Subject: Pop safety valve with test lever, 125 psig

Hello,

We supply small steam boilers and air receivers to laundries, dairies and workshops. We need our own pop safety valve with a hand test lever, 8,000 a year.

It stands upright in a 1-11.5 NPT female boss. The discharge pipe is 1-1/4-11.5 NPT male and leaves horizontally. Our installers carry a 36 mm open spanner. Beside the boss there is cladding, so with the lever at rest nothing may reach more than 65 mm from the valve's centre line. Height over the inlet end is limited to 240 mm and mass to 2.2 kg.

Set pressure is 125 psig (8.62 bar), with at least 5 % of trim either way. The valve sees saturated steam or air, and must pass 600 kg/h of steam at 10 % over set pressure. On receivers and other unfired vessels it must be fully open by 110 % of set pressure and shut again by 90 %. For boilers we want 103 % and 94 %. Condensate must not stand against the seat.

Operators prove the valve by hand, often on a cold vessel. That should take no more than 100 N, and must open it far enough for full flow. Some will heave on the lever, so 150 N at its end must not damage anything. The resting lever must never hold the valve open. We must be able to see if anyone has altered the settings.

The valves will be built by our brass and bronze fittings works. One fitter sets each valve on live steam with ordinary hand tools, without taking it off the test boss. We are aiming at a factory cost of about 80 dollars.

Please send us a design we can prototype.

Regards,
Purchasing, boiler accessories

## Design

**1. What the valve has to do**

Choked steam flow is about 5.25 × area (mm²) × absolute pressure (MPa) in kg/h. At 10 % over set pressure that is 1.05 MPa. With an assumed discharge coefficient of 0.7, 600 kg/h needs 155 mm², a 14.1 mm bore. I take 16 mm, which is 201 mm².

The seat has a mean diameter of 18 mm. Set pressure on it gives 0.862 × π × 18² / 4 = 219 N, and this force sizes everything above the seat.

**2. Spring or weight**

A weighted arm is simple and its force hardly changes with lift. But within 65 mm of the centre line, with a pivot 14.5 mm beyond the stem, its ratio is at most 79.5 / 14.5 = 5.5. It would need 40 N, or 4 kg, against a mass limit of 2.2 kg. So a coil spring sits directly above the disc.

The spring is 3.6 mm stainless wire, 25 mm outside, with 6 active coils. Its rate is 25 N/mm. It is 53.8 mm free and 45 mm fitted. At 5 mm lift it has used 13.8 of about 25 mm to solid, and it pushes with 345 N.

**3. Making it pop**

The spring's force grows by 57 % over the lift. A plain disc with a constant pressure area would need about that much overpressure to open fully, so the escaping steam must work on a larger area.

- The disc's face runs out to 26 mm diameter, with a lip 1.2 mm deep round it. A lower ring stands 0.2 mm below the face. The first leak is caught between them and acts on up to 531 mm², twice the seat's area. The lip then turns the jet down, and the reaction carries the disc on.
- An upper ring guides the disc. Its skirt reaches 1.3 mm below the lip at full lift and turns the jet further.

Fixed rings would be cheaper, but pop and reclosing can only be settled on steam. Both rings therefore turn on 1.5 mm pitch threads and have 20 notches, which gives 0.075 mm a notch. A pin through the wall keys each one. The fitter takes out a pin, pushes the ring round with a screwdriver through the hole, and puts the pin back. The valve stays on the boss. Steam must first be brought well below set pressure, and raised again only with the pin home, or a pop would blow through the hole at his hand.

**4. Seat and alignment**

A soft seat ring seals more easily, but it would sit in steam at about 180 °C for months and could harden or stick. I use lapped metal: a 0.8 mm land on the nozzle against the brass disc.

The spindle's tip has a ball nose of 4 mm radius that bears deep in the disc, about 5 mm above the seat. The disc can rock and settle flat. Both spring washers have ball seats, so a spring that is slightly out of square does not tilt the disc. The disc has 0.2 mm of play in its guide. After 5 mm it meets a shoulder in the body, which no adjustment can move.

**5. Body and base**

One block of bronze for the body, 64 × 91 × 130 mm, would weigh about 6.6 kg. Most of it would be cut away, which the 80 dollars does not allow. The body is sand cast in phosphor bronze on one core, with walls of about 4 mm.

The nozzle could be part of the body, but then the seat would lie at the bottom of a deep hole. A separate base carries the inlet thread, hexagon, nozzle and seat. It screws into the body on M52×1.5, so the seat can be lapped in the open and the disc and spring go in from below. Turned from 62 mm bar it would start at 1.6 kg, so it is hot forged in CW617N brass and then turned.

A hard pull on the discharge pipe, 300 N half a metre out, puts 150 Nm on the joint of base and body. It is tightened with 100 Nm, so torque alone could let the body unscrew under steam. Two stainless grooved pins, 6 mm thick and 14 mm long, are therefore driven through the body's foot into the base. At 26 mm radius they share 5.8 kN, with no help from friction. That is 102 MPa in shear, and 83 MPa against the 5.8 mm of wall that each bears on, where the cast bronze yields at about 130 MPa.

An 11 mm vent in the spring housing keeps back pressure off the top of the disc. A 6 mm drain lies low in the chamber.

**6. Test lever inside 65 mm**

A straight lever with the leverage I want has its end 96 mm from the pivot and would reach 81 mm past the centre line. I fold the handle down beside the spring housing, leaning out 25°. At rest it reaches 54 mm and leaves 28 mm for fingers at its end.

Two cheeks run through the cap under a washer on the spindle. At rest they are 1.9 mm clear of it. The cap's windows stop the lever at rest and at 4.5 mm lift of the spindle.

On a cold vessel the washer carries 219 + 4.5 × 25 = 332 N. That takes 332 × 16.5 / 96 = 57 N at the handle's end and 74 N at its middle, pulled square to the arm.

**7. Setting and sealing**

A hollow M12×1 screw loads the spring and a locknut holds it. One millimetre either way gives 111 to 139 psig. The cap covers both. Seal wire runs through the lever pin, cap screw and ring pins, so neither that screw nor a ring can be turned without cutting it.

**Making the pieces**

- Body: sand casting, then turning, drilling and tapping. It needs rounded steps, even walls and stock on machined faces. Base thread, guide thread and lift shoulder are cut in one chucking.
- Base and cap: hot forging, with draft and blended corners, then turning. The cap's windows are milled from both sides.
- Rings, disc, ring pins and compression screw: turned from C360 brass, which cuts freely. The rings' notches are as wide as the 4 mm cutter.
- Spindle: 6 mm bright 303 stainless bar threaded at both ends, with a short turned tip screwed on. One piece would mean turning a 12 mm bar down to 6 mm over more than 100 mm.
- Spring: coiled from stainless wire, with closed and ground ends.
- Spring washers: turned from 303 stainless.
- Lever: stamped and folded from 2 mm S355 steel, yellow zinc plated.
- Lever pin: turned from phosphor bronze.
- Nameplate: stamped aluminium, rolled to the chamber.
- Bought: locknut, lifting washer and nuts, cap screw, clip, drive screws, the joint's pins, lacquer, seal and wire.

**Assembly**

1. Fix the nameplate to the body and screw the upper ring in from below.
2. Join spindle and tip with thread locker. Screw the tip right through the disc's short thread, so that it hangs loose but captive. Add washer, spring and washer.
3. Pass this stack into the body from below.
4. Screw the lower ring onto the nozzle, then the base into the body with 100 Nm.
5. Fit the compression screw and locknut, set the rings and fit their pins.
6. Test and adjust on steam, then tighten the locknut. The joint of base and body is not pinned yet, so nothing may pull sideways on the outlet while steam is on.
7. Drill and pin the joint of base and body. Fit the lifting nuts and washer and lacquer them. Fit cap, cap screw, lever, pin and clip. Wire and seal.

**Check against the brief**

- Connections, horizontal outlet, 36 mm spanner: met, with 1-11.5 NPT male below, 1-1/4-11.5 NPT female at the side and a hexagon 36 mm across flats.
- Height 215 mm, reach at rest 59 mm (the outlet's rim; the lever reaches 54 mm), mass about 1.9 kg: met, against 240 mm, 65 mm and 2.2 kg.
- Set pressure and trim: met on steam, about 11 % either way against the 5 % asked; each valve is set on steam. On cold air the spring is cooler and a little stiffer. How far that shifts the set pressure is not shown and has to be measured, and allowed for in setting, before valves go to air receivers.
- 600 kg/h: about 775 kg/h calculated with the assumed coefficient; to be tested.
- Unfired vessels, 110 % and 90 %: to be tested. I estimate 4 mm of lift, enough for full flow, at 105 to 108 % and closing 8 to 10 % under set, so closing has little or no margin. If it shuts too low, the upper ring must be raised, for which it has 1 mm, or its skirt shortened.
- Boilers, 103 % and 94 %: missed on the same estimates. The valve should not be sold for boilers under those limits unless steam tests prove otherwise. To meet them, a softer spring with more coils and a disc lip and rings to match have to be worked out and tried on steam; this may take some of the 25 mm of height in hand.
- Condensate: met in the chamber, where water can stand 1.5 mm deep on the base, 11.5 mm below the seat. To be tested at the nozzle: a few drops can stay in the narrow groove between it and the lower ring, up to 0.2 mm below the seat, and drain only through the ring's thread. If they reach the seat, the ring needs a small drain hole at the groove's foot.
- Hand test: met, 74 N at mid-handle. The spindle rises 4.5 mm and the disc, after 0.3 mm of end play, 4.2 mm. The opening round the seat is then π × 17.2 × 4.2 = 227 mm², more than the throat.
- 150 N on the lever: to be tested. The cheeks see about 240 MPa, below the steel's 355 MPa yield; the cap's thin posts, the M3 screw that holds the cap down and the lever pin, at about 260 MPa in bending, need a pull test.
- Resting lever: met, 1.9 mm clear.
- Visible tampering: partly met. The wire shows any change made with the cap off or through the pin holes. It does not cross the joint of base and body, but the pins there sit just below the surface and have to be drilled out. The lifting nuts can be reached through the cap's windows, so heat-proof lacquer runs across nuts, washer and the spindle just below them. Little of that spot shows through the windows past the lever, so a prototype must prove that a crack in the lacquer can be seen.
- Setting on the boss with hand tools: met, with 10, 11 and 17 mm spanners for screw, ring pins and locknut, and a screwdriver for the rings.
- Cost: not costed. Castings, forgings, machining and bought parts have to be priced at 8,000 a year before release. The cast body, forged base and cap, stamped lever and bright-bar spindle serve it.

Weak spots still open: with its pin out, the upper ring can be run down onto the lower one. The pin then lands on the ring's rim and cannot be screwed home, so the setting instructions must forbid raising steam or sealing while a pin stands proud. The outlet thread's last turn runs out thin at its relief; samples must be gauged and pulled up on a pipe, and the relief moved if that turn tears.

The model below still lacks the lacquer on the lifting nuts. It also lacks the boiler spring with its lip and rings, which hold up only boiler sales. No valve goes out without the joint's pins and the lacquer.

design.py (build123d, millimetres) builds the pieces and their assembly, and ends with product, the parts list, where each made piece names the folder of its shop programs. Its other words: bodies: what moves as one, the first standing still; joins: how the copies of a body hold; joints: a tree, each at 0 in the pose drawn; holds_by: the pair that keeps a setting, or hand, or load; stops: copies that meet at the end of a range; followers: pushed along until they touch; springs: their two ends; cables: drawn only; order: each copy with the way it comes from, and how far; show: about six seconds of the product at work; stands: false if it is held, hung or bolted down; mounted: what a wall, door or bench holds; yearly: how many are made in a year; spec: the ratings, loads, sizes and flows of such a product; turn: leaves its place by turning.

FILE: design.py
"""Bronze pop safety valve with test lever, 1 x 1-1/4 NPT, set at 125 psig."""
from math import asin, atan2, cos, degrees, hypot, pi, radians, sin, sqrt, tan

from build123d import *


# Pieces are drawn upright with the outlet toward +x. Sizes that end in _Z are heights over the inlet face.
# Pipe threads to ASME B1.20.1: 1-11.5 NPT male inlet, 1-1/4-11.5 NPT female outlet
NPT_PITCH, NPT_TAPER, NPT_HEIGHT, NPT_FLAT = 25.4 / 11.5, 1 / 16, 1.65, 0.15
INLET_D, INLET_PITCH_D, INLET_TURNS, INLET_BORE = 33.4, 30.83, 9, 25
OUTLET_PITCH_D, OUTLET_THREAD, OUTLET_TURNS, OUTLET_RELIEF = 40.22, 17.5, 9, 4
BASE_THREAD, NOZZLE_THREAD, GUIDE_THREAD = (52, 1.5), (24, 1.5), (38, 1.5)  # diameter and pitch
SET_THREAD, TIP_THREAD, STEM_THREAD, PIN_THREAD, CAP_THREAD = (12, 1), (10, 1), (5, 0.8), (8, 1), (3, 0.5)
RELIEF_W, RELIEF_DEPTH = 2.5, 1  # behind outside threads
POINT = tan(radians(31))  # height over radius of a 118 degree drill's point

# Base
NECK_D, NECK_Z, NECK_R, NECK_ANGLE = 32.4, 23, 4, 58
HEX_AF, HEX_Z, HEX_BLEND, HEX_DRAFT, FORGE_DRAFT = 36, 37, 3, 1.5, 3  # for a 36 spanner to ISO 691: the flats are widest at the flange
FLANGE_D, RIM_Z, JOINT_Z = 61, 38.3, 41
DECK_Z, NOZZLE_Z, SEAT_Z = 51, 62, 64
THROAT_D, SEAT_D, SEAT_LAND, TAPER_Z = 16, 18, 0.8, (36, 48)

# Body
CHAMBER_D, WAIST_D, HOUSING_D = 64, 47.5, 38
CHAMBER_Z, WAIST_Z, HOUSING_Z = 84.5, 112, 163
CHAMBER_R, WAIST_R, HOUSING_R = 16, 11, 8  # of the three shoulders
OUTLET_Z, OUTLET_X, BRANCH_D, BEAD_D, BEAD_W, BLEND = 66, 53, 47, 53, 7, 9
VENT_D, VENT_Z, DRAIN_D, DRAIN_Z = 11, 144, 6, 55.5
WALL, PASSAGE_D, PASSAGE_H, CEILING_Z, BORE_STOCK = 4, 35, 31, 158, 2.5
LAND_Z, STOP_Z, STOP_D, STOP_T, STOP_RELIEF = 92, 104, 27, 3, 3  # the guide's land, and the shoulder that ends the lift
SPIGOT_D, SPIGOT_H, SPIGOT_PLAY, GROOVE_D, GROOVE_W = 20, 8, 0.06, 16, 3.4
PAD_W, PAD_X, PINS_Z = 16, 37.5, (56, 72)
PLATE_Z, PLATE_H, PLATE_T, PLATE_R, PLATE_ARC, PLATE_AT = 62, 24, 0.5, 2, 70, 270
DRIVE_D, DRIVE_L, DRIVE_ARC, DRIVE_BOSS_R, DRIVE_BOSS_H = 2, 3, 54, 6, 1.5
JOINT_PIN_D, JOINT_PIN_L, JOINT_PIN_SUNK, JOINT_PIN_Z, JOINT_PIN_ANGLES = 6, 14, 0.2, 46.8, (135, 225)  # they lock the body to the base

# Rings, disc and ring pins
RING_D, RING_T, NOTCHES, NOTCH_W, NOTCH_DEPTH = 43, 5, 20, 4, 3
RING_Z, RING_GAP, RING_HUB_D, RING_LIP_D = PINS_Z[0] - RING_T / 2, 0.2, 30, 25  # set on steam, about 3 notches under the disc
GUIDE_Z, GUIDE_D, GUIDE_BORE, GUIDE_FLARE, GUIDE_RIM_H, GUIDE_THREAD_L = 66.5, 35.5, 30, 1.5, 11, 12
GUIDE_TRAVEL, LIFT = 1, 5  # the upper ring can be pinned this far each way; the lift is over a quarter of the throat
DISC_PLAY, DISC_GROOVES, DISC_GROOVE_W, CUP_D, CUP_FLOOR = 0.2, (9, 20), 4, 26.5, 27
HUDDLE_D, LIP_H, LIP_W, HOLLOW_D, HOLLOW_H = 26, 1.2, 0.5, 14, 0.5  # the disc's face and the lip round it
POCKET_FLOOR, RECESS, RECESS_D, CATCH_L, MOUTH_D = 4, (7.5, 13.5), 11, 5, 14
PIN_AF, PIN_HEAD, PIN_SHANK, PIN_TIP_D, PIN_L, WIRE_HOLE = 11, 5, 10.5, 3, 18, 1.5

# Spindle and spring
NOSE_R, TIP_THREAD_TO, TIP_NECK_D, COLLAR_D, COLLAR_FROM, TIP_H, TIP_HOLE = 4, 8.5, 7, 12, 16, 30, 11
STEM_D, STEM_FOOT, STEM_H, STEM_HEAD = 6, 7, 105, 17
WASHER_D, WASHER_T, STEP_D, STEP_H, WASHER_BORE = 25, 3, 17.5, 3, 6.6
BALL_R, SOCKET_D, SOCKET_SLOPE = 8, 11, 30  # ball seats that let both washers align
SPRING_D, WIRE_D, COILS, SPRING_L = 25, 3.6, 6, 45
SCREW_L, SCREW_BORE, SCREW_AF, SCREW_FLATS = 33, 6.4, 10, 5
SET_BAR, SHEAR_MODULUS = 8.62, 70000
PRELOAD = SET_BAR / 10 * pi * SEAT_D**2 / 4  # 219 N
RATE = SHEAR_MODULUS * WIRE_D**4 / (8 * (SPRING_D - WIRE_D) ** 3 * COILS)  # 25 N/mm
SPRING_FREE = round(SPRING_L + PRELOAD / RATE, 1)

# Cap and lever
CAP_D, CAP_H, DOME_R, SILL, LUG_W, LUG_R = 21, 52, 6, 19, 10, 4.5
PIVOT_X, PIVOT_Z, EYE_R, PIVOT_D, PIVOT_GRIP, LUG_HOLE, EYE_HOLE = 14.5, 198, 5, 4, 15, 4.1, 4.2
PIVOT_L, PIVOT_WIRE, PIVOT_WIRE_HOLE = 18.5, 17, 1
CLIP_BORE, CLIP_D, CLIP_T, CLIP_MOUTH = 3.2, 7, 0.6, 2.7  # E-clip to DIN 6799
SKIRT_D, SKIRT_H, SKIRT_BORE_DEPTH, CAP_BORE, CAP_BORE_DEPTH, BOSS_D, BOSS_Y = 23.5, 12, 13.2, 17.5, 45, 7, 13.5
LEVER_T, LEVER_GAP, BEND_R = 2, 10.6, 2
HANDLE_AT, HANDLE_L, HANDLE_LEAN, FLANGE_H = (-34, 175), 48, 25, (8, 16.5)  # it leans out for the fingers
HEEL_X, CREST_Z, CREST_R, FREE_PLAY, HAND_LIFT = -4, 194, 4, 1.9, 4.5
LIFTER_D, LIFTER_BORE, LIFTER_T = 15, 5.3, 2
LOCKNUT, THIN_NUT, FULL_NUT = (17, 4), (8, 2.5), (8, 4.7)  # across flats and height
CAP_SCREW_L, CAP_SCREW_HEAD, SEAL_D, SEAL_T, SEAL_AT = 6, (5.5, 4), 14, 4, (15.5, -15, 208)

# Places that follow from the stack
HEX_END = HEX_AF / 2 - (HEX_Z - NECK_Z) * tan(radians(HEX_DRAFT))
BALL_FLAT = WASHER_BORE / 2
BALL_RISE = sqrt(BALL_R**2 - BALL_FLAT**2)
BALL_DIP = BALL_RISE - BALL_R / cos(radians(SOCKET_SLOPE)) + SOCKET_D / 2 * tan(radians(SOCKET_SLOPE))  # of a ball into its washer
TIP_Z = SEAT_Z + POCKET_FLOOR + NOSE_R * (hypot(1, POINT) - 1)
SPRING_Z = TIP_Z + TIP_H - BALL_DIP + WASHER_T
SCREW_Z = SPRING_Z + SPRING_L + WASHER_T - BALL_DIP
LIFTER_Z = CREST_Z + FREE_PLAY
RING_H = SEAT_Z - RING_GAP - RING_Z
DISC_H = STOP_Z - LIFT - SEAT_Z
GUIDE_H = STOP_Z - GUIDE_TRAVEL - GUIDE_Z
GUIDE_RING = PINS_Z[1] - RING_T / 2 - GUIDE_Z
GUIDE_NOTCH = (RING_T + PIN_TIP_D) / 2 + GUIDE_TRAVEL + 0.2
PIVOT_H = PIVOT_Z - HOUSING_Z
WINDOW = (SILL, LIFTER_Z + HAND_LIFT - HOUSING_Z)  # sill and top are the lever's stops
CREST_DROP = PIVOT_Z - CREST_Z + CREST_R
SWING = degrees(atan2(CREST_DROP, PIVOT_X) + asin((FREE_PLAY + HAND_LIFT - CREST_DROP) / hypot(CREST_DROP, PIVOT_X)))
HEEL = (HEEL_X, HOUSING_Z + SILL)  # front end of the flat on which the lever rests
DRIVE_ANGLES = (PLATE_AT - DRIVE_ARC / 2, PLATE_AT + DRIVE_ARC / 2)
UP = (Align.CENTER, Align.CENTER, Align.MIN)
BRANCH = Plane((0, 0, OUTLET_Z), x_dir=(0, 0, 1), z_dir=(0, 1, 0))  # half sections of the outlet: radius, then x
BRANCH_AXIS = Axis((0, 0, OUTLET_Z), (1, 0, 0))


def ball_drop(d):
    return BALL_RISE - sqrt(BALL_R**2 - d**2 / 4)


def toward(start, length, angle):
    return start[0] + length * cos(radians(angle)), start[1] + length * sin(radians(angle))


def handle(along, inward):
    """A place (x, height) on the lever, from the top of its web's outer face."""
    return toward(toward(HANDLE_AT, along, 270 - HANDLE_LEAN), inward, -HANDLE_LEAN)


def round_head(d):
    return [(0, 0.6 * d), (0.875 * d, 0, 0.94 * d)]


# Turned contours as (radius, height), or (radius, height, radius of the arc that leads there)
INLET_TIP_D, OUTLET_D = INLET_PITCH_D + NPT_HEIGHT, OUTLET_PITCH_D + NPT_HEIGHT
NECK_END = toward((NECK_D / 2 + NECK_R, NECK_Z), NECK_R, 180 - NECK_ANGLE)
INLET = [(INLET_TIP_D / 2 - 1.8, 0), ((INLET_TIP_D + 1.5 * NPT_TAPER) / 2, 1.5), (INLET_D / 2, (INLET_D - INLET_TIP_D) / NPT_TAPER),
         (INLET_D / 2, NECK_Z - 2.5), (NECK_D / 2, NECK_Z), (*NECK_END, NECK_R), toward(NECK_END, 6, 90 - NECK_ANGLE)]
NOZZLE = [((SEAT_D + SEAT_LAND) / 2, SEAT_Z), (NOZZLE_THREAD[0] / 2 - 1, SEAT_Z - 1), (NOZZLE_THREAD[0] / 2 - 1, NOZZLE_Z), (NOZZLE_THREAD[0] / 2, NOZZLE_Z - 1),
          (NOZZLE_THREAD[0] / 2, DECK_Z), (BASE_THREAD[0] / 2 - 1, DECK_Z), (BASE_THREAD[0] / 2, DECK_Z - 1), (BASE_THREAD[0] / 2, JOINT_Z)]
THROAT = [((SEAT_D - SEAT_LAND) / 2, SEAT_Z), (THROAT_D / 2, SEAT_Z - 1), (THROAT_D / 2, TAPER_Z[1]), (INLET_BORE / 2, TAPER_Z[0]), (INLET_BORE / 2, 0)]
SPIGOT = [((SPIGOT_D - SPIGOT_PLAY) / 2 - 0.5, HOUSING_Z + SPIGOT_H), ((SPIGOT_D - SPIGOT_PLAY) / 2, HOUSING_Z + SPIGOT_H - 0.5), ((SPIGOT_D - SPIGOT_PLAY) / 2, HOUSING_Z)]
SPIGOT_GROOVE = (GROOVE_D, HOUSING_Z + (SPIGOT_H - GROOVE_W) / 2, HOUSING_Z + (SPIGOT_H + GROOVE_W) / 2)
GUIDE_RELIEF = (GUIDE_THREAD[0] + 0.2, STOP_Z - STOP_RELIEF, STOP_Z)
RING = [(RING_LIP_D / 2, RING_H), (RING_HUB_D / 2, RING_T + 1), (RING_HUB_D / 2, RING_T), (RING_D / 2, RING_T), (RING_D / 2, 0)]
GUIDE_SKIRT = [(GUIDE_D / 2 - 0.5, 0), (GUIDE_D / 2, 0.5), (GUIDE_D / 2, GUIDE_RING), (RING_D / 2, GUIDE_RING), (RING_D / 2, GUIDE_RING + GUIDE_RIM_H)]
GUIDE_SHANK = [(GUIDE_THREAD[0] / 2 - 1, GUIDE_H), (GUIDE_THREAD[0] / 2, GUIDE_H - 1), (GUIDE_THREAD[0] / 2, GUIDE_H - GUIDE_THREAD_L),
               (GUIDE_D / 2, GUIDE_H - GUIDE_THREAD_L - 3), (GUIDE_D / 2, GUIDE_RING + GUIDE_RIM_H)]
GUIDE_INSIDE = [(GUIDE_BORE / 2 + GUIDE_FLARE, 0), (GUIDE_BORE / 2, GUIDE_FLARE), (GUIDE_BORE / 2, GUIDE_H)]
DISC_D = GUIDE_BORE - DISC_PLAY
DISC = [(DISC_D / 2 - 0.4, DISC_H), (DISC_D / 2, DISC_H - 0.4), (DISC_D / 2, -LIP_H)]
DISC_FACE = [(DISC_D / 2 - LIP_W, -LIP_H), (HUDDLE_D / 2, 0), (HOLLOW_D / 2, 0)]
DISC_CUP = [(CUP_D / 2, DISC_H), (CUP_D / 2, CUP_FLOOR), (MOUTH_D / 2, CUP_FLOOR), (MOUTH_D / 2, RECESS[1] + CATCH_L)]
TIP_NOSE = [(0, 0), (NOSE_R, NOSE_R, -NOSE_R), (TIP_THREAD[0] / 2, NOSE_R + 1), (TIP_THREAD[0] / 2, COLLAR_FROM)]
TIP_COLLAR = [(BALL_FLAT, TIP_H), (COLLAR_D / 2, TIP_H - ball_drop(COLLAR_D), BALL_R), (COLLAR_D / 2, COLLAR_FROM)]
WASHER = [(STEP_D / 2 - 0.5, STEP_H), (STEP_D / 2, STEP_H - 0.5), (STEP_D / 2, 0), (WASHER_D / 2, 0), (WASHER_D / 2, -WASHER_T)]
SCREW_NOSE = [(BALL_FLAT, 0), (SET_THREAD[0] / 2, ball_drop(SET_THREAD[0]), -BALL_R), (SET_THREAD[0] / 2, SCREW_L)]
PIN = [(PIN_TIP_D / 2 - 0.3, -PIN_L), (PIN_TIP_D / 2, 0.3 - PIN_L), (PIN_TIP_D / 2, 3 - PIN_L), (PIN_THREAD[0] / 2 - 0.7, -PIN_SHANK),
       (PIN_THREAD[0] / 2, 0.7 - PIN_SHANK), (PIN_THREAD[0] / 2, 0)]
PIN_CROWN = [(PIN_AF / 2 - 0.3, PIN_HEAD), (PIN_AF / 2 + 1, PIN_HEAD - 0.8)]
PIN_RELIEF = (PIN_THREAD[0] - 1.4, -1.5, 0)
STEM_RELIEF = (STEM_THREAD[0] - 1, -1.5, 0)
PIVOT_SHANK = [(PIVOT_D / 2 - 0.3, -PIVOT_L), (PIVOT_D / 2, 0.3 - PIVOT_L), (PIVOT_D / 2, 0)]
CLIP_GROOVE = (CLIP_BORE, -PIVOT_GRIP - CLIP_T - 0.05, -PIVOT_GRIP)
CAP_INSIDE = [(SPIGOT_D / 2 + 0.3, 0), (SPIGOT_D / 2, 0.3), (SPIGOT_D / 2, SKIRT_BORE_DEPTH), (CAP_BORE / 2, SKIRT_BORE_DEPTH + 1.5),
              (CAP_BORE / 2, CAP_BORE_DEPTH)]
CAP_DRILL = CAP_BORE - 0.5
OUTLET_BORE = [(OUTLET_D / 2 + 0.3, OUTLET_X), *[((OUTLET_D - deep * NPT_TAPER) / 2 - NPT_HEIGHT, OUTLET_X - deep) for deep in (1.8, OUTLET_THREAD + OUTLET_RELIEF)]]
OUTLET_GROOVE = [((OUTLET_D - OUTLET_THREAD * NPT_TAPER) / 2 + 0.1, OUTLET_X - OUTLET_THREAD - deep) for deep in (0, OUTLET_RELIEF)]
BEAD_EDGE = [(BEAD_D / 2 - 1, OUTLET_X), (BEAD_D / 2 + 0.5, OUTLET_X - 1.5)]

# The lever's cheek as (x, height, corner radius), from the handle's tip round to its web
WEB = LEVER_T + BEND_R
ELBOW = handle(0, WEB + 3)  # clear of the bend, so that the web ends in a round corner
EYE = [(*toward((PIVOT_X, PIVOT_Z), EYE_R / cos(radians(35)), a), EYE_R - 0.4) for a in (-25, 45, 115)]
CHEEK_SLOPE = degrees(atan2(EYE[0][1] - HEEL[1], EYE[0][0] - HEEL_X))  # of the edge that slides in over the sill
CREST_X = -CREST_R * tan(radians(SWING / 2))  # the edge behind it lies flat under the window's top at full swing
NECK = (-CAP_D / 2 + 1, CREST_Z + (1 - CAP_D / 2 - CREST_X) * tan(radians(SWING)))
CHEEK = [handle(HANDLE_L, WEB), (*handle(HANDLE_L, FLANGE_H[0]), 2), (*handle(0, FLANGE_H[1]), 15), (-SKIRT_D / 2 - 3, HEEL[1], 6), (*HEEL, 3),
         *EYE, (LIFTER_D / 2, CREST_Z, 2), (CREST_X, CREST_Z, CREST_R), (*NECK, 4),
         (ELBOW[0], NECK[1], 12), (*ELBOW, 1.8), handle(0, WEB)]
HANDLE = Plane((HANDLE_AT[0], 0, HANDLE_AT[1])).rotated((0, HANDLE_LEAN, 0))


def outline(corners, plane=Plane.XZ):
    """A sketch through corners (u, v), or (u, v, radius) where they are rounded."""
    with BuildSketch(plane) as sketch:
        with BuildLine():
            FilletPolyline([c[:2] for c in corners], radius=[c[2] if c[2:] else 0 for c in corners], close=True)
        make_face()
    return sketch.sketch


def section(contour, plane=Plane.XZ, to=0):
    """The half section between a turned contour and the radius to."""
    points = [(to, contour[0][1]), *contour, (to, contour[-1][1]), (to, contour[0][1])]
    with BuildSketch(plane) as sketch:
        with BuildLine():
            for a, b in zip(points, points[1:]):
                if a[:2] != b[:2]:
                    RadiusArc(a[:2], b[:2], b[2]) if b[2:] else Line(a[:2], b[:2])
        make_face()
    return sketch.sketch


def groove(d, z0, z1, depth):
    revolve(section([(d / 2, z0), (d / 2, z1)], to=d / 2 + depth), Axis.Z, mode=Mode.SUBTRACT)


def pipe_thread(root_d, turns, side, face):
    """Cuts the coarse taper helix turn by turn, from just outside a face along its z; side is 1 on a pipe and -1 in a socket."""
    flank = NPT_HEIGHT + 0.05
    for k in range(-1, turns):
        r, z = (root_d + side * k * NPT_PITCH * NPT_TAPER) / 2, k * NPT_PITCH
        vee = [(r + side * up, z + edge * (NPT_FLAT / 2 + up * tan(radians(30)))) for up, edge in ((0, -1), (0, 1), (flank, 1), (flank, -1))]
        turn = Edge.make_helix(NPT_PITCH, NPT_PITCH, r, (0, 0, z), angle=side * degrees(atan2(NPT_TAPER, 2)))
        sweep(face * outline(vee), face * turn, is_frenet=True, mode=Mode.SUBTRACT)


def radial(angle, r, z):
    """A plane that faces away from the valve's axis."""
    return Plane((*toward((0, 0), r, angle), z), x_dir=(0, 0, 1), z_dir=(*toward((0, 0), 1, angle), 0))


def notches(z):
    with BuildSketch(Plane.XY.offset(z)) as sketch:
        with PolarLocations(RING_D / 2, NOTCHES):
            SlotOverall(2 * NOTCH_DEPTH, NOTCH_W)
    return sketch.sketch


def forged_hexagon():
    """The base's hexagon and the face of its flange, which stay as forged."""
    with BuildPart() as forged:
        revolve(outline([(0, HEX_Z), (HEX_AF / 2 - 2, HEX_Z), (FLANGE_D / 2, RIM_Z, 1), (FLANGE_D / 2 + 0.1, JOINT_Z), (0, JOINT_Z)]), Axis.Z)
        with BuildSketch(Plane.XY.offset(NECK_Z)):
            RegularPolygon(HEX_END, 6, major_radius=False)
            fillet(vertices(), 1)
        extrude(amount=RIM_Z - NECK_Z, taper=-HEX_DRAFT)
        fillet(forged.edges(Select.NEW), HEX_BLEND)
    return forged.part


def make_base():
    """It is drawn up to its flange with 100 Nm, metal to metal."""
    with BuildPart() as base:
        add(forged_hexagon())
        Cylinder(INLET_D / 2 + 1, NECK_Z, align=UP)
        revolve(section(INLET, to=FLANGE_D / 2), Axis.Z, mode=Mode.SUBTRACT)
        pipe_thread(INLET_PITCH_D - NPT_HEIGHT, INLET_TURNS, 1, Plane.XY.rotated((0, 0, 240)))
        revolve(section(NOZZLE), Axis.Z)
        groove(BASE_THREAD[0] - 2 * RELIEF_DEPTH, JOINT_Z, JOINT_Z + RELIEF_W, RELIEF_DEPTH)
        groove(NOZZLE_THREAD[0] - 2 * RELIEF_DEPTH, DECK_Z, DECK_Z + RELIEF_W, RELIEF_DEPTH)
        revolve(section(THROAT), Axis.Z, mode=Mode.SUBTRACT)
        with Locations(*[radial(a, CHAMBER_D / 2, JOINT_PIN_Z) for a in JOINT_PIN_ANGLES]):
            Hole(JOINT_PIN_D / 2, JOINT_PIN_L + 1)  # drilled through the body once the valve is set
    return base.part

def cast_outside(stock=0):
    """The body's skin: three rounded steps, the beaded outlet, and the pad for the ring pins."""
    c, w, h, b = CHAMBER_D / 2, WAIST_D / 2, HOUSING_D / 2, BRANCH_D / 2
    with BuildPart() as skin:
        revolve(outline([(0, 0), (c, 0), (c, CHAMBER_Z, CHAMBER_R), (w, CHAMBER_Z + 8.5, 10), (w, WAIST_Z, WAIST_R), (h, WAIST_Z + 6, 6),
                         (h, HOUSING_Z + 0.5, HOUSING_R), (0, HOUSING_Z + 1.5)], Plane.YZ), Axis.Z)
        revolve(outline([(0, 0), (b, 0), (b, OUTLET_X - BEAD_W - 1, 2), (BEAD_D / 2, OUTLET_X - BEAD_W + 1.5, 3),
                         (BEAD_D / 2, OUTLET_X + stock), (0, OUTLET_X + 2.5 * stock)], BRANCH), BRANCH_AXIS)
        fillet(skin.edges(Select.NEW), BLEND)
        with BuildSketch(radial(180, PAD_X + stock, sum(PINS_Z) / 2)):
            SlotCenterToCenter(PINS_Z[1] - PINS_Z[0], PAD_W - stock * tan(radians(10)) * 2)
        extrude(amount=c - 3 - PAD_X - stock, taper=-10)
        fillet(skin.edges(Select.NEW), 2)
        revolve(outline([(0, -1), (c + BLEND, -1), (c + BLEND, JOINT_Z - stock), (0, JOINT_Z - 3 * stock)]), Axis.Z, mode=Mode.SUBTRACT)
    return skin.part

def cored_room():
    """What the sand core leaves hollow."""
    c, w, h = CHAMBER_D / 2 - WALL, WAIST_D / 2 - WALL, HOUSING_D / 2 - WALL
    foot, land, stop = (d / 2 - BORE_STOCK for d in (BASE_THREAD[0], GUIDE_THREAD[0], STOP_D))
    with BuildPart() as room:
        revolve(outline([(0, JOINT_Z), (foot, JOINT_Z), (foot, DECK_Z - 0.5), (c, DECK_Z + 0.5, 2), (c, CHAMBER_Z - 1.5, CHAMBER_R - WALL), (land, LAND_Z),
                         (land, STOP_Z - 3, 2), (stop, STOP_Z - 2, 2), (stop, STOP_Z + STOP_T, 2), (w + 0.5, STOP_Z + STOP_T + 1, 2), (h, WAIST_Z + 4.5, 10),
                         (h, CEILING_Z, HOUSING_R - WALL), (0, CEILING_Z + 0.5)], Plane.YZ), Axis.Z)
        with BuildSketch(radial(0, 0, DECK_Z + 1.5 + PASSAGE_H / 2)):
            Ellipse(PASSAGE_H / 2, PASSAGE_D / 2)
        extrude(amount=OUTLET_X - OUTLET_THREAD)
        with Locations(*[radial(a, c + DRIVE_BOSS_R - DRIVE_BOSS_H, PLATE_Z) for a in DRIVE_ANGLES]):
            Sphere(DRIVE_BOSS_R, mode=Mode.SUBTRACT)  # wall behind the drive screws
    return room.part


def make_body():
    with BuildPart() as body:
        add(cast_outside())
        add(cored_room(), mode=Mode.SUBTRACT)
        # Threads for base and guide, the lift's stop, and the cap's spigot
        revolve(section([(BASE_THREAD[0] / 2, JOINT_Z), (BASE_THREAD[0] / 2, DECK_Z + 3), (GUIDE_THREAD[0] / 2, DECK_Z + 3), (GUIDE_THREAD[0] / 2, STOP_Z),
                         (STOP_D / 2, STOP_Z), (STOP_D / 2, STOP_Z + STOP_T + 2)]), Axis.Z, mode=Mode.SUBTRACT)
        revolve(section([(GUIDE_RELIEF[0] / 2, z) for z in GUIDE_RELIEF[1:]]), Axis.Z, mode=Mode.SUBTRACT)
        split(bisect_by=Plane.XY.offset(HOUSING_Z), keep=Keep.BOTTOM)
        revolve(section(SPIGOT), Axis.Z)
        groove(*SPIGOT_GROOVE, 2)
        with Locations((0, 0, HOUSING_Z + SPIGOT_H)):
            Hole(SET_THREAD[0] / 2, HOUSING_Z + SPIGOT_H - CEILING_Z + 1)
        # Outlet
        revolve(section(OUTLET_BORE, BRANCH), BRANCH_AXIS, mode=Mode.SUBTRACT)
        revolve(section(OUTLET_GROOVE, BRANCH), BRANCH_AXIS, mode=Mode.SUBTRACT)
        pipe_thread(OUTLET_D, OUTLET_TURNS, -1, radial(180, -OUTLET_X, OUTLET_Z).rotated((180, 0, 0)))
        revolve(section(BEAD_EDGE, BRANCH, to=BEAD_D), BRANCH_AXIS, mode=Mode.SUBTRACT)
        with Locations(radial(0, HOUSING_D / 2, VENT_Z)):
            Hole(VENT_D / 2, 2 * WALL)
        with Locations(radial(90, CHAMBER_D / 2, DRAIN_Z)):
            Hole(DRAIN_D / 2, 1.5 * WALL)
        with Locations(*[radial(180, PAD_X, z) for z in PINS_Z]):
            Hole(PIN_THREAD[0] / 2, PIN_SHANK + 1)
        with Locations(*[radial(a, CHAMBER_D / 2, JOINT_PIN_Z) for a in JOINT_PIN_ANGLES]):
            Hole(JOINT_PIN_D / 2, JOINT_PIN_L + 1)
        with Locations(*[radial(a, CHAMBER_D / 2, PLATE_Z) for a in DRIVE_ANGLES]):
            Hole(DRIVE_D / 2, DRIVE_L)
    return body.part


def make_lower_ring():
    with BuildPart() as ring:
        revolve(section(RING, to=NOZZLE_THREAD[0] / 2), Axis.Z)
        extrude(notches(0), RING_T, mode=Mode.SUBTRACT)
    return ring.part


def make_upper_ring():
    """It guides the disc and sets the blowdown. Its notches are blind: if it is set too low, the pin lands on the rim and can't be screwed home."""
    with BuildPart() as ring:
        revolve(section(GUIDE_SKIRT + GUIDE_SHANK[::-1]), Axis.Z)
        revolve(section(GUIDE_INSIDE), Axis.Z, mode=Mode.SUBTRACT)
        extrude(notches(GUIDE_RING), GUIDE_NOTCH, mode=Mode.SUBTRACT)
    return ring.part


def make_disc():
    """Its lip and the lower ring shut in the huddling chamber, which pops it; the lip then turns the jet down, which carries it to full lift.
    The spindle's tip is screwed right through the pocket's thread, and then lies loose but captive in the recess."""
    drill = (TIP_THREAD[0] - TIP_THREAD[1]) / 2
    with BuildPart() as disc:
        revolve(section(DISC), Axis.Z)
        revolve(section([*DISC_FACE, (HOLLOW_D / 2, HOLLOW_H)]), Axis.Z, mode=Mode.SUBTRACT)
        for z in DISC_GROOVES:
            groove(DISC_D - 1.5, z, z + DISC_GROOVE_W, 1)
        revolve(section([(0, POCKET_FLOOR), (drill, POCKET_FLOOR + drill * POINT), (drill, RECESS[0]), (RECESS_D / 2, RECESS[0]), (RECESS_D / 2, RECESS[1]),
                         (TIP_THREAD[0] / 2, RECESS[1]), (TIP_THREAD[0] / 2, RECESS[1] + CATCH_L), *DISC_CUP[::-1]]), Axis.Z, mode=Mode.SUBTRACT)
    return disc.part


def make_spindle_tip():
    with BuildPart() as tip:
        revolve(section(TIP_NOSE), Axis.Z)
        revolve(section(TIP_COLLAR), Axis.Z)
        groove(TIP_NECK_D, TIP_THREAD_TO, COLLAR_FROM, 2)
        with Locations((0, 0, TIP_H)):
            Hole(STEM_THREAD[0] / 2, STEM_FOOT + 2)
            Hole((STEM_THREAD[0] - STEM_THREAD[1]) / 2, TIP_HOLE)
    return tip.part


def stem_end(z, length):
    """A threaded end of the spindle, from its face at z to its shoulder."""
    r, way = STEM_THREAD[0] / 2, length / abs(length)
    return [(r - 0.5, z), (r, z + 0.5 * way), (r, z + length), (STEM_D / 2, z + length)]


def make_spindle():
    with BuildPart() as spindle:
        revolve(section(stem_end(-STEM_FOOT, STEM_FOOT) + stem_end(STEM_H, -STEM_HEAD)[::-1]), Axis.Z)
        groove(*STEM_RELIEF, 0.5)
    return spindle.part


def make_spring_washer():
    with BuildPart() as washer:
        revolve(section(WASHER), Axis.Z)
        with Locations(Plane((0, 0, -WASHER_T), z_dir=(0, 0, -1))):
            CounterSinkHole(WASHER_BORE / 2, SOCKET_D / 2, counter_sink_angle=180 - 2 * SOCKET_SLOPE)
    return washer.part


def make_spring():
    with BuildPart() as spring:
        revolve(section([(SPRING_D / 2, 0), (SPRING_D / 2, SPRING_L)], to=SPRING_D / 2 - WIRE_D), Axis.Z)
    return spring.part


def make_compression_screw():
    with BuildPart() as screw:
        revolve(section(SCREW_NOSE, to=SCREW_BORE / 2), Axis.Z)
        chamfer(screw.faces().sort_by(Axis.Z)[-1].outer_wire().edges(), 0.6)
        with Locations(*[(0, side * (SCREW_AF / 2 + 1), SCREW_L - SCREW_FLATS) for side in (1, -1)]):
            Box(SET_THREAD[0], 2, SCREW_FLATS, align=UP, mode=Mode.SUBTRACT)
    return screw.part


def make_ring_pin():
    with BuildPart() as pin:
        with BuildSketch():
            RegularPolygon(PIN_AF / 2, 6, major_radius=False)
        extrude(amount=PIN_HEAD)
        revolve(section(PIN_CROWN, to=PIN_AF), Axis.Z, mode=Mode.SUBTRACT)
        revolve(section(PIN), Axis.Z)
        groove(*PIN_RELIEF, 1)
        with Locations(radial(90, 0, PIN_HEAD / 2)):
            Hole(WIRE_HOLE / 2)
    return pin.part


def forged_cap(stock=0):
    """Dome, lug and the boss for the cap screw; the dies part on the lug's middle plane."""
    lug = [(*toward((PIVOT_X, PIVOT_H), LUG_R / cos(radians(35)), a), LUG_R - 0.2) for a in (-5, 65)]
    with BuildPart() as cap:
        revolve(outline([(0, -2.5 * stock), (SKIRT_D / 2, -stock, stock), (SKIRT_D / 2, SKIRT_H, 20), (CAP_D / 2, SILL, 10),
                         (CAP_D / 2, CAP_H - 0.5, DOME_R), (0, CAP_H)]), Axis.Z)
        extrude(outline([(CAP_D / 2 - 3, WINDOW[0] - 2), *lug, (PIVOT_X - 2, PIVOT_H + LUG_R + 0.3, 3), (CAP_D / 2 - 3, PIVOT_H)]),
                LUG_W / 2 + stock, both=True, taper=FORGE_DRAFT)
        with Locations(radial(90, CAP_D / 2 - 1, SPIGOT_H / 2)):
            Cone(BOSS_D / 2 + 0.4, BOSS_D / 2, BOSS_Y - CAP_D / 2 + 1, align=UP)
    return cap.part


def make_cap():
    """The compression screw ends below its windows, and its bore clears the lifting washer by more than all the plays together."""
    with BuildPart() as cap:
        add(forged_cap())
        revolve(section([*CAP_INSIDE, (CAP_DRILL / 2, CAP_BORE_DEPTH), (0, CAP_BORE_DEPTH + CAP_DRILL / 2 * POINT)]), Axis.Z, mode=Mode.SUBTRACT)
        with Locations(*[(0, side * (LUG_W + CAP_D) / 2, WINDOW[0]) for side in (1, -1)]):
            Box(2 * CAP_D, CAP_D, WINDOW[1] - WINDOW[0], align=UP, mode=Mode.SUBTRACT)
        with Locations(Plane.XZ * Pos(PIVOT_X, PIVOT_H)):
            Hole(LUG_HOLE / 2)
        with Locations(radial(90, BOSS_Y, SPIGOT_H / 2)):
            Hole(CAP_THREAD[0] / 2, BOSS_Y / 2)
    return cap.part


def make_lever():
    """A channel for the hand, whose flanges run on as two cheeks under the lifting washer."""
    with BuildPart() as lever:
        with BuildSketch(HANDLE):
            with Locations((CAP_D / 2, 0)):
                RectangleRounded(CAP_D, LEVER_GAP + 2 * LEVER_T, BEND_R + LEVER_T)
                RectangleRounded(CAP_D - 2 * LEVER_T, LEVER_GAP, BEND_R, mode=Mode.SUBTRACT)
            split(bisect_by=Plane.YZ.offset(WEB), keep=Keep.BOTTOM)
        extrude(amount=-HANDLE_L)
        for side in (1, -1):
            extrude(outline(CHEEK, Plane.XZ.offset(side * (LEVER_GAP + LEVER_T) / 2)), LEVER_T / 2, both=True)
        with Locations(Plane.XZ * Pos(PIVOT_X, PIVOT_Z)):
            Hole(EYE_HOLE / 2)
    return lever.part


def make_lever_pin():
    """A clip holds it, and the seal's wire runs through its end: lever and cap come off only when that is cut."""
    with BuildPart() as pin:
        revolve(section(round_head(PIVOT_D) + PIVOT_SHANK[::-1]), Axis.Z)
        groove(*CLIP_GROOVE, 1)
        with Locations(radial(90, 0, -PIVOT_WIRE)):
            Hole(PIVOT_WIRE_HOLE / 2)
    return pin.part


def make_nameplate():
    """Curved to the chamber, about +x."""
    r = CHAMBER_D / 2
    with BuildPart() as plate:
        revolve(section([(r, -PLATE_H / 2), (r, PLATE_H / 2)], Plane.XZ.rotated((0, 0, -PLATE_ARC / 2)), r + PLATE_T), Axis.Z, PLATE_ARC)
        fillet([e for e in plate.edges() if e.length < 2 * PLATE_T], PLATE_R)
        with Locations(*[radial(a - PLATE_AT, r, 0) for a in DRIVE_ANGLES]):
            Hole(DRIVE_D / 2 + 0.2, 2 * PLATE_T)
    return plate.part


# Bought parts
def make_nut(d, af, h):
    with BuildPart() as nut:
        with BuildSketch():
            RegularPolygon(af / 2, 6, major_radius=False)
        extrude(amount=h)
        revolve(section([(af / 2, 0), (af * 0.6, d / 8), (af * 0.6, h - d / 8), (af / 2, h)], to=d / 2), Axis.Z, mode=Mode.INTERSECT)
    return nut.part


def make_lifting_washer():
    with BuildPart() as washer:
        Cylinder(LIFTER_D / 2, LIFTER_T, align=UP)
        Hole(LIFTER_BORE / 2)
    return washer.part


def make_clip():
    with BuildPart() as clip:
        with BuildSketch():
            Circle(CLIP_D / 2)
            Circle(CLIP_BORE / 2, mode=Mode.SUBTRACT)
            Rectangle(CLIP_D, CLIP_MOUTH, align=(Align.MIN, Align.CENTER), mode=Mode.SUBTRACT)
        extrude(amount=CLIP_T)
    return clip.part


def make_drive_screw():
    with BuildPart() as screw:
        revolve(section([*round_head(DRIVE_D), (DRIVE_D / 2, 0), (DRIVE_D / 2, -DRIVE_L)]), Axis.Z)
    return screw.part


def make_joint_pin():
    with BuildPart() as pin:
        Cylinder(JOINT_PIN_D / 2, JOINT_PIN_L, align=(Align.CENTER, Align.CENTER, Align.MAX))
        chamfer(pin.edges().filter_by(GeomType.CIRCLE), 0.8)
    return pin.part


def make_cap_screw():
    (d, h), r = CAP_SCREW_HEAD, CAP_THREAD[0] / 2
    with BuildPart() as screw:
        revolve(outline([(0, -CAP_SCREW_L), (r, -CAP_SCREW_L), (r, 0), (d / 2, 0), (d / 2, h, 1), (0, h)]), Axis.Z)
        with Locations((0, 0, h)):
            Box(0.8, d, 2, mode=Mode.SUBTRACT)
        with Locations(*[radial(a, 0, WIRE_HOLE) for a in (0, 90)]):
            Hole(WIRE_HOLE / 2)
    return screw.part


def make_seal():
    with BuildPart() as seal:
        Cylinder(SEAL_D / 2, SEAL_T)
        fillet(seal.edges().filter_by(GeomType.CIRCLE), 1.5)
        with Locations((0, 0, SEAL_T / 2), (0, 0, -SEAL_T / 2)):
            Cylinder(SEAL_D / 2 - 3, 0.8, mode=Mode.SUBTRACT)
    return seal.part


POSE = Location(Plane((0, 0, CHAMBER_D / 2 + PLATE_T), x_dir=(0, -1, 0), z_dir=(-1, 0, 0)))
CAP_SCREW_AT = radial(90, GROOVE_D / 2 + CAP_SCREW_L, HOUSING_Z + SPIGOT_H / 2)
PIVOT_AT = POSE * Pos(PIVOT_X, PIVOT_GRIP / 2, PIVOT_Z) * Rot(-90, 0, 0)


def level(z):
    return POSE * Pos(0, 0, z)


def at(x, y, z):
    return list((POSE * Pos(x, y, z)).position)


def way(x, y, z):
    return list((Vector(at(x, y, z)) - POSE.position).normalized())


def thread(male, size, start, end):
    ends = [p if isinstance(p, tuple) else (0, 0, p) for p in (start, end)]
    return {"male": male, "d": size[0], "pitch": size[1], "from": ends[0], "to": ends[1]}


def made(folder, material, finish, *threads):
    return {"folder": folder, "material": material, "finish": finish, **({"threads": threads} if threads else {})}


def screwed(name, size, travel, start=(0, 0, 0), along=(0, 0, 1), **more):
    """The joint of a piece that is turned on its thread through a travel in mm."""
    return {"name": name, "type": "screw", "on": "frame", "moves": name, "at": at(*start), "axis": way(*along), "pitch": size[1],
            "range": [360 * mm / size[1] for mm in travel], **more}


def wire(*points):
    ways = [Vector(b) - Vector(a) for a, b in zip((points[0], *points), (*points[1:], points[-1]))]
    return {"d": 0.7, "finish": "stainless steel", "through": [["frame", at(*p), way(*w)] for p, w in zip(points, ways)]}

if __name__ == "__main__":
    washer, pin, drive_screw, joint_pin = make_spring_washer(), make_ring_pin(), make_drive_screw(), make_joint_pin()
    assembly = Compound(children=[
        POSE * make_base(),  # Base-1
        POSE * make_body(),  # Body-1
        level(RING_Z) * make_lower_ring(),  # Lower ring-1
        level(GUIDE_Z) * make_upper_ring(),  # Upper ring-1
        *[POSE * radial(180, PAD_X, z).location * pin for z in PINS_Z],  # Ring pin
        level(SEAT_Z) * make_disc(),  # Disc-1
        level(TIP_Z) * make_spindle_tip(),  # Spindle tip-1
        level(TIP_Z + TIP_H) * make_spindle(),  # Spindle-1
        level(SPRING_Z) * washer,  # Spring washer-1
        level(SPRING_Z) * make_spring(),  # Spring-1
        level(SPRING_Z + SPRING_L) * Rot(180, 0, 0) * washer,  # Spring washer-2
        level(SCREW_Z) * make_compression_screw(),  # Compression screw-1
        level(HOUSING_Z + SPIGOT_H) * make_nut(SET_THREAD[0], *LOCKNUT),  # Locknut-1
        level(LIFTER_Z - THIN_NUT[1]) * make_nut(STEM_THREAD[0], *THIN_NUT),  # Lower lifting nut-1
        level(LIFTER_Z) * make_lifting_washer(),  # Lifting washer-1
        level(LIFTER_Z + LIFTER_T) * make_nut(STEM_THREAD[0], *FULL_NUT),  # Upper lifting nut-1
        level(HOUSING_Z) * make_cap(),  # Cap-1
        POSE * CAP_SCREW_AT.location * make_cap_screw(),  # Cap screw-1
        POSE * make_lever(),  # Lever-1
        PIVOT_AT * make_lever_pin(),  # Lever pin-1
        PIVOT_AT * Pos(0, 0, -PIVOT_GRIP - CLIP_T) * Rot(0, 0, 180) * make_clip(),  # Pin clip-1
        level(PLATE_Z) * Rot(0, 0, PLATE_AT) * make_nameplate(),  # Nameplate-1
        *[POSE * radial(a, CHAMBER_D / 2 + PLATE_T, PLATE_Z).location * drive_screw for a in DRIVE_ANGLES],  # Drive screw
        *[POSE * radial(a, CHAMBER_D / 2 - JOINT_PIN_SUNK, JOINT_PIN_Z).location * joint_pin for a in JOINT_PIN_ANGLES],  # Joint pin
        POSE * Pos(SEAL_AT) * Rot(-105, 0, 0) * make_seal(),  # Seal-1
    ])

ABOVE, BELOW = way(0, 0, 1), way(0, 0, -1)
HEAD_X, HEAD_Y, HEAD_Z = -PAD_X - PIN_HEAD / 2, CAP_SCREW_AT.origin.Y + WIRE_HOLE, CAP_SCREW_AT.origin.Z
PINS = ("lower pin", "upper pin")
RING_TRAVEL = (DECK_Z - RING_Z, RING_GAP)  # from the base's deck up to the disc
GUIDE_RUN = (RING_Z + RING_T - GUIDE_Z, GUIDE_TRAVEL)  # from the lower ring up to the body's shoulder
PIN_EYE = (PIVOT_X, PIVOT_GRIP / 2 - PIVOT_WIRE)
product = {
    "name": "Bronze pop safety valve with test lever, 1 x 1-1/4 NPT, 125 psig",
    "yearly": 8000,
    "pieces": {
        "Base": made("base", "brass CW617N", "brass", thread(True, BASE_THREAD, JOINT_Z + RELIEF_W, DECK_Z), thread(True, NOZZLE_THREAD, DECK_Z + RELIEF_W, NOZZLE_Z)),
        "Body": made("body", "phosphor bronze", "bronze",
                     thread(False, BASE_THREAD, JOINT_Z, DECK_Z), thread(False, GUIDE_THREAD, LAND_Z - 2, GUIDE_RELIEF[1]),
                     thread(False, SET_THREAD, CEILING_Z, HOUSING_Z + SPIGOT_H),
                     *[thread(False, PIN_THREAD, (-PAD_X, 0, z), (WALL - CHAMBER_D / 2, 0, z)) for z in PINS_Z]),
        "Lower ring": made("lower_ring", "brass C360", "brass", thread(False, NOZZLE_THREAD, 0, RING_H)),
        "Upper ring": made("upper_ring", "brass C360", "brass", thread(True, GUIDE_THREAD, GUIDE_H - GUIDE_THREAD_L, GUIDE_H)),
        "Ring pin": made("ring_pin", "brass C360", "brass", thread(True, PIN_THREAD, -PIN_SHANK, PIN_RELIEF[1])),
        "Disc": made("disc", "brass C360", "brass", thread(False, TIP_THREAD, RECESS[1], RECESS[1] + CATCH_L)),
        "Spindle tip": made("spindle_tip", "stainless steel 303", "stainless steel", thread(True, TIP_THREAD, NOSE_R, TIP_THREAD_TO),
                            thread(False, STEM_THREAD, TIP_H - STEM_FOOT - 2, TIP_H)),
        "Spindle": made("spindle", "stainless steel 303", "stainless steel", thread(True, STEM_THREAD, -STEM_FOOT, STEM_RELIEF[1]),
                        thread(True, STEM_THREAD, STEM_H - STEM_HEAD + 2, STEM_H)),
        "Spring washer": made("spring_washer", "stainless steel 303", "stainless steel"),
        "Spring": made("spring", "stainless steel 304", "stainless steel"),
        "Compression screw": made("compression_screw", "brass C360", "brass", thread(True, SET_THREAD, 1, SCREW_L)),
        "Cap": made("cap", "brass CW617N", "brass", thread(False, CAP_THREAD, (0, BOSS_Y, SPIGOT_H / 2), (0, SPIGOT_D / 2, SPIGOT_H / 2))),
        "Lever": made("lever", "structural steel S355", "#b9ad68 zinc"),
        "Lever pin": made("lever_pin", "phosphor bronze", "bronze"),
        "Nameplate": made("nameplate", "aluminium 3003-H14", "aluminium"),
        "Locknut": {"bought": "hexagon locknut M12x1, 17 across flats x 4", "material": "stainless steel", "finish": "stainless steel", "grams": 4.3,
                    "threads": [thread(False, SET_THREAD, 0, LOCKNUT[1])]},  # tightened to 12 Nm
        "Lower lifting nut": {"bought": "ISO4035 M5"},
        "Upper lifting nut": {"bought": "ISO4032 M5"},
        "Lifting washer": {"bought": "thick washer DIN 7349 M5, 200 HV", "material": "steel", "finish": "zinc steel", "grams": 2.4},
        "Cap screw": {"bought": "cross drilled capstan screw DIN 404 M3x6", "material": "steel", "finish": "zinc steel", "grams": 0.8,
                      "threads": [thread(True, CAP_THREAD, 0, -CAP_SCREW_L)]},
        "Pin clip": {"bought": f"DIN6799 {CLIP_BORE}", "finish": "stainless steel"},
        "Drive screw": {"bought": "round head grooved pin ISO 8746 2x3", "material": "stainless steel", "finish": "stainless steel", "grams": 0.1},
        "Joint pin": {"bought": f"grooved pin ISO 8740 {JOINT_PIN_D}x{JOINT_PIN_L}", "material": "stainless steel", "finish": "stainless steel", "grams": 3},
        "Seal": {"bought": f"lead seal {SEAL_D} mm on stainless sealing wire", "material": "lead", "finish": "lead", "grams": 6},
    },
    "bodies": {"frame": ["Body-1"], "lever": ["Lever-1"], "locknut": ["Locknut-1"],
               "lower ring": ["Lower ring-1"], "upper ring": ["Upper ring-1"], "lower pin": ["Ring pin-1"], "upper pin": ["Ring pin-2"],
               "screw": ["Compression screw-1", "Spring washer-2"],  # the washer follows the screw without turning
               # The disc rocks on the tip and hangs on it with 0.3 of end play
               "stem": ["Disc-1", "Spindle tip-1", "Spindle-1", "Spring washer-1", "Lower lifting nut-1", "Lifting washer-1", "Upper lifting nut-1"]},
    "joins": [*[[f"Drive screw-{k}", "Body-1", "press"] for k in (1, 2)],  # three ridges, 2.15 across, bite into the hole
              *[[f"Joint pin-{k}", piece, "press"] for k in (1, 2) for piece in ("Base-1", "Body-1")],  # ridged in the same way
              ["Spindle-1", "Spindle tip-1", "glue"]],  # screwed to its shoulder with a thread locker for 230 C
    "joints": [{"name": "lever", "type": "hinge", "on": "frame", "moves": "lever", "at": at(PIVOT_X, 0, PIVOT_Z), "axis": way(0, 1, 0), "range": [0, SWING], "holds_by": "hand"},
               {"name": "lift", "type": "slide", "on": "frame", "moves": "stem", "at": at(0, 0, SEAT_Z), "axis": ABOVE, "range": [0, LIFT]},  # in upper ring and screw
               # 139 to 111 psig; it is set with lever and cap off, and then goes on out until the spring is free
               screwed("screw", SET_THREAD, (-1, 1), (0, 0, SCREW_Z), after={"locknut": 450}, holds_by=["Locknut-1", "Body-1"]),
               screwed("locknut", SET_THREAD, (0, 1.25), (0, 0, HOUSING_Z + SPIGOT_H), on="screw"),
               # A pin stands 2 deep in a notch and does not clamp; with the wire cut and the pin out, its ring is pushed round through the hole
               *[screwed(name, PIN_THREAD, (0, PIN_L), (-PAD_X, 0, z), (-1, 0, 0), comes_out=True) for name, z in zip(PINS, PINS_Z)],
               screwed("lower ring", NOZZLE_THREAD, RING_TRAVEL, (0, 0, RING_Z), after={"lower pin": 360 * PIN_L}, holds_by=["Ring pin-1", "Lower ring-1"]),
               # The upper ring takes its pin only in the top 2 mm of its run, where the way between the rings is 1.6 times the throat or more
               screwed("upper ring", GUIDE_THREAD, GUIDE_RUN, (0, 0, LAND_Z), after={"upper pin": 360 * PIN_L}, holds_by=["Ring pin-2", "Upper ring-1"])],
    "stops": [{"joint": "locknut", "at": 0, "between": ["Locknut-1", "Body-1"]},
              *[{"joint": name, "at": 0, "between": [f"Ring pin-{k}", "Body-1"]} for k, name in enumerate(PINS, 1)],
              *[{"joint": "lower ring", "at": 360 * mm / NOZZLE_THREAD[1], "between": ["Lower ring-1", stop]} for mm, stop in zip(RING_TRAVEL, ("Base-1", "Disc-1"))],
              *[{"joint": "upper ring", "at": 360 * mm / GUIDE_THREAD[1], "between": ["Upper ring-1", stop]} for mm, stop in zip(GUIDE_RUN, ("Lower ring-1", "Body-1"))],
              {"joint": "lift", "at": 0, "between": ["Disc-1", "Base-1"]}, {"joint": "lift", "at": LIFT, "between": ["Disc-1", "Body-1"]},
              *[{"joint": "lever", "at": end, "between": ["Lever-1", "Cap-1"]} for end in (0, SWING)]],
    "followers": [{"joint": "lift", "between": ["Lifting washer-1", "Lever-1"], "toward": -1}],  # steam also lifts it, off the lever and up to its stop
    "springs": [{"copy": "Spring-1", "from": ["stem", at(0, 0, SPRING_Z)], "to": ["screw", at(0, 0, SPRING_Z + SPRING_L)]}],
    "cables": [wire(SEAL_AT, *[(*PIN_EYE, PIVOT_Z + up) for up in (4, 0, -4)], (4, -13, 178), (-8, -11, 168), (-13.5, -2, HEAD_Z), (-10, 9.5, HEAD_Z), (-5, HEAD_Y, HEAD_Z), (0, HEAD_Y, HEAD_Z)),
               wire(SEAL_AT, (6, -15, 194), (-4, -19, 165), (-9, -19.5, 135), (-17, -21, 105), (-30, -17, 82), (HEAD_X, -7, PINS_Z[1]), (HEAD_X, 0, PINS_Z[1]),
                    (HEAD_X, 7, PINS_Z[1]), (HEAD_X, 7, PINS_Z[0]), (HEAD_X, 0, PINS_Z[0]), (HEAD_X, -5, PINS_Z[0]))],
    "order": [  # threaded pieces are screwed along these straight moves
        {"put": ["Body-1"]},
        {"put": ["Nameplate-1"], "from": way(*toward((0, 0), 1, PLATE_AT), 0), "travel": 20},
        *[{"put": [f"Drive screw-{k}"], "from": way(*toward((0, 0), 1, a), 0), "travel": 10} for k, a in enumerate(DRIVE_ANGLES, 1)],
        {"put": ["Upper ring-1"], "from": BELOW, "travel": 70},
        {"group": "stack", "steps": [
            {"put": ["Spindle tip-1"]},
            {"put": ["Spindle-1"], "from": ABOVE, "travel": 15},
            {"put": ["Disc-1"], "from": BELOW, "travel": 30},
            *[{"put": [name], "from": ABOVE, "travel": 115} for name in ("Spring washer-1", "Spring-1", "Spring washer-2")]]},
        {"put": ["@stack"], "from": BELOW, "travel": 170},
        {"group": "nozzle", "steps": [{"put": ["Base-1"]}, {"put": ["Lower ring-1"], "from": ABOVE, "travel": 20}]},
        {"put": ["@nozzle"], "from": BELOW, "travel": 30},
        *[{"put": [name], "from": ABOVE, "travel": 55} for name in ("Compression screw-1", "Locknut-1")],
        {"put": ["Ring pin-1", "Ring pin-2"], "from": way(-1, 0, 0), "travel": 20},
        *[{"put": [f"Joint pin-{k}"], "from": way(*toward((0, 0), 1, a), 0), "travel": 20} for k, a in enumerate(JOINT_PIN_ANGLES, 1)],
        *[{"put": [name], "from": ABOVE, "travel": 50} for name in ("Lower lifting nut-1", "Lifting washer-1", "Upper lifting nut-1", "Cap-1")],
        {"put": ["Cap screw-1"], "from": way(0, 1, 0), "travel": 10},
        {"put": ["Lever-1"], "turn": {"at": at(HEEL_X, 0, HEEL[1]), "axis": way(0, 1, 0), "angle": CHEEK_SLOPE}, "from": way(-1, 0, 0), "travel": 50},
        {"put": ["Lever pin-1"], "from": way(0, 1, 0), "travel": 25},
        {"put": ["Pin clip-1"], "from": way(1, 0, 0), "travel": 12},
        {"put": ["Seal-1"], "from": ABOVE, "travel": 25}],  # threaded on its wire and crimped
    "show": [{"move": {"lever": SWING}, "seconds": 1.8}, {"move": {"lever": 0}, "seconds": 1.2}] * 2,
    "stands": False,
    "mounted": ["Base-1"],
    "spec": {"size": [HOUSING_Z + CAP_H, None, None], "grams": 1800, "mates": [["Base-1", "1 NPT"], ["Body-1", "1-1/4 NPT"]],
             "work": [{"drive": "lever", "by": "hand", "out": "lift", "travel": HAND_LIFT}],
             "loads": [{"in": "Base-1", "bar": SET_BAR}, {"joint": "lever", "newtons": 150}],
             "flows": [{"of": "steam", "bar": SET_BAR, "in": at(0, 0, 3), "out": at(OUTLET_X - 3, 0, OUTLET_Z),
                        "open": {"lever": SWING, "lift": HAND_LIFT}, "shut": {"lever": 0, "lift": 0}, "bore": THROAT_D}]},
}
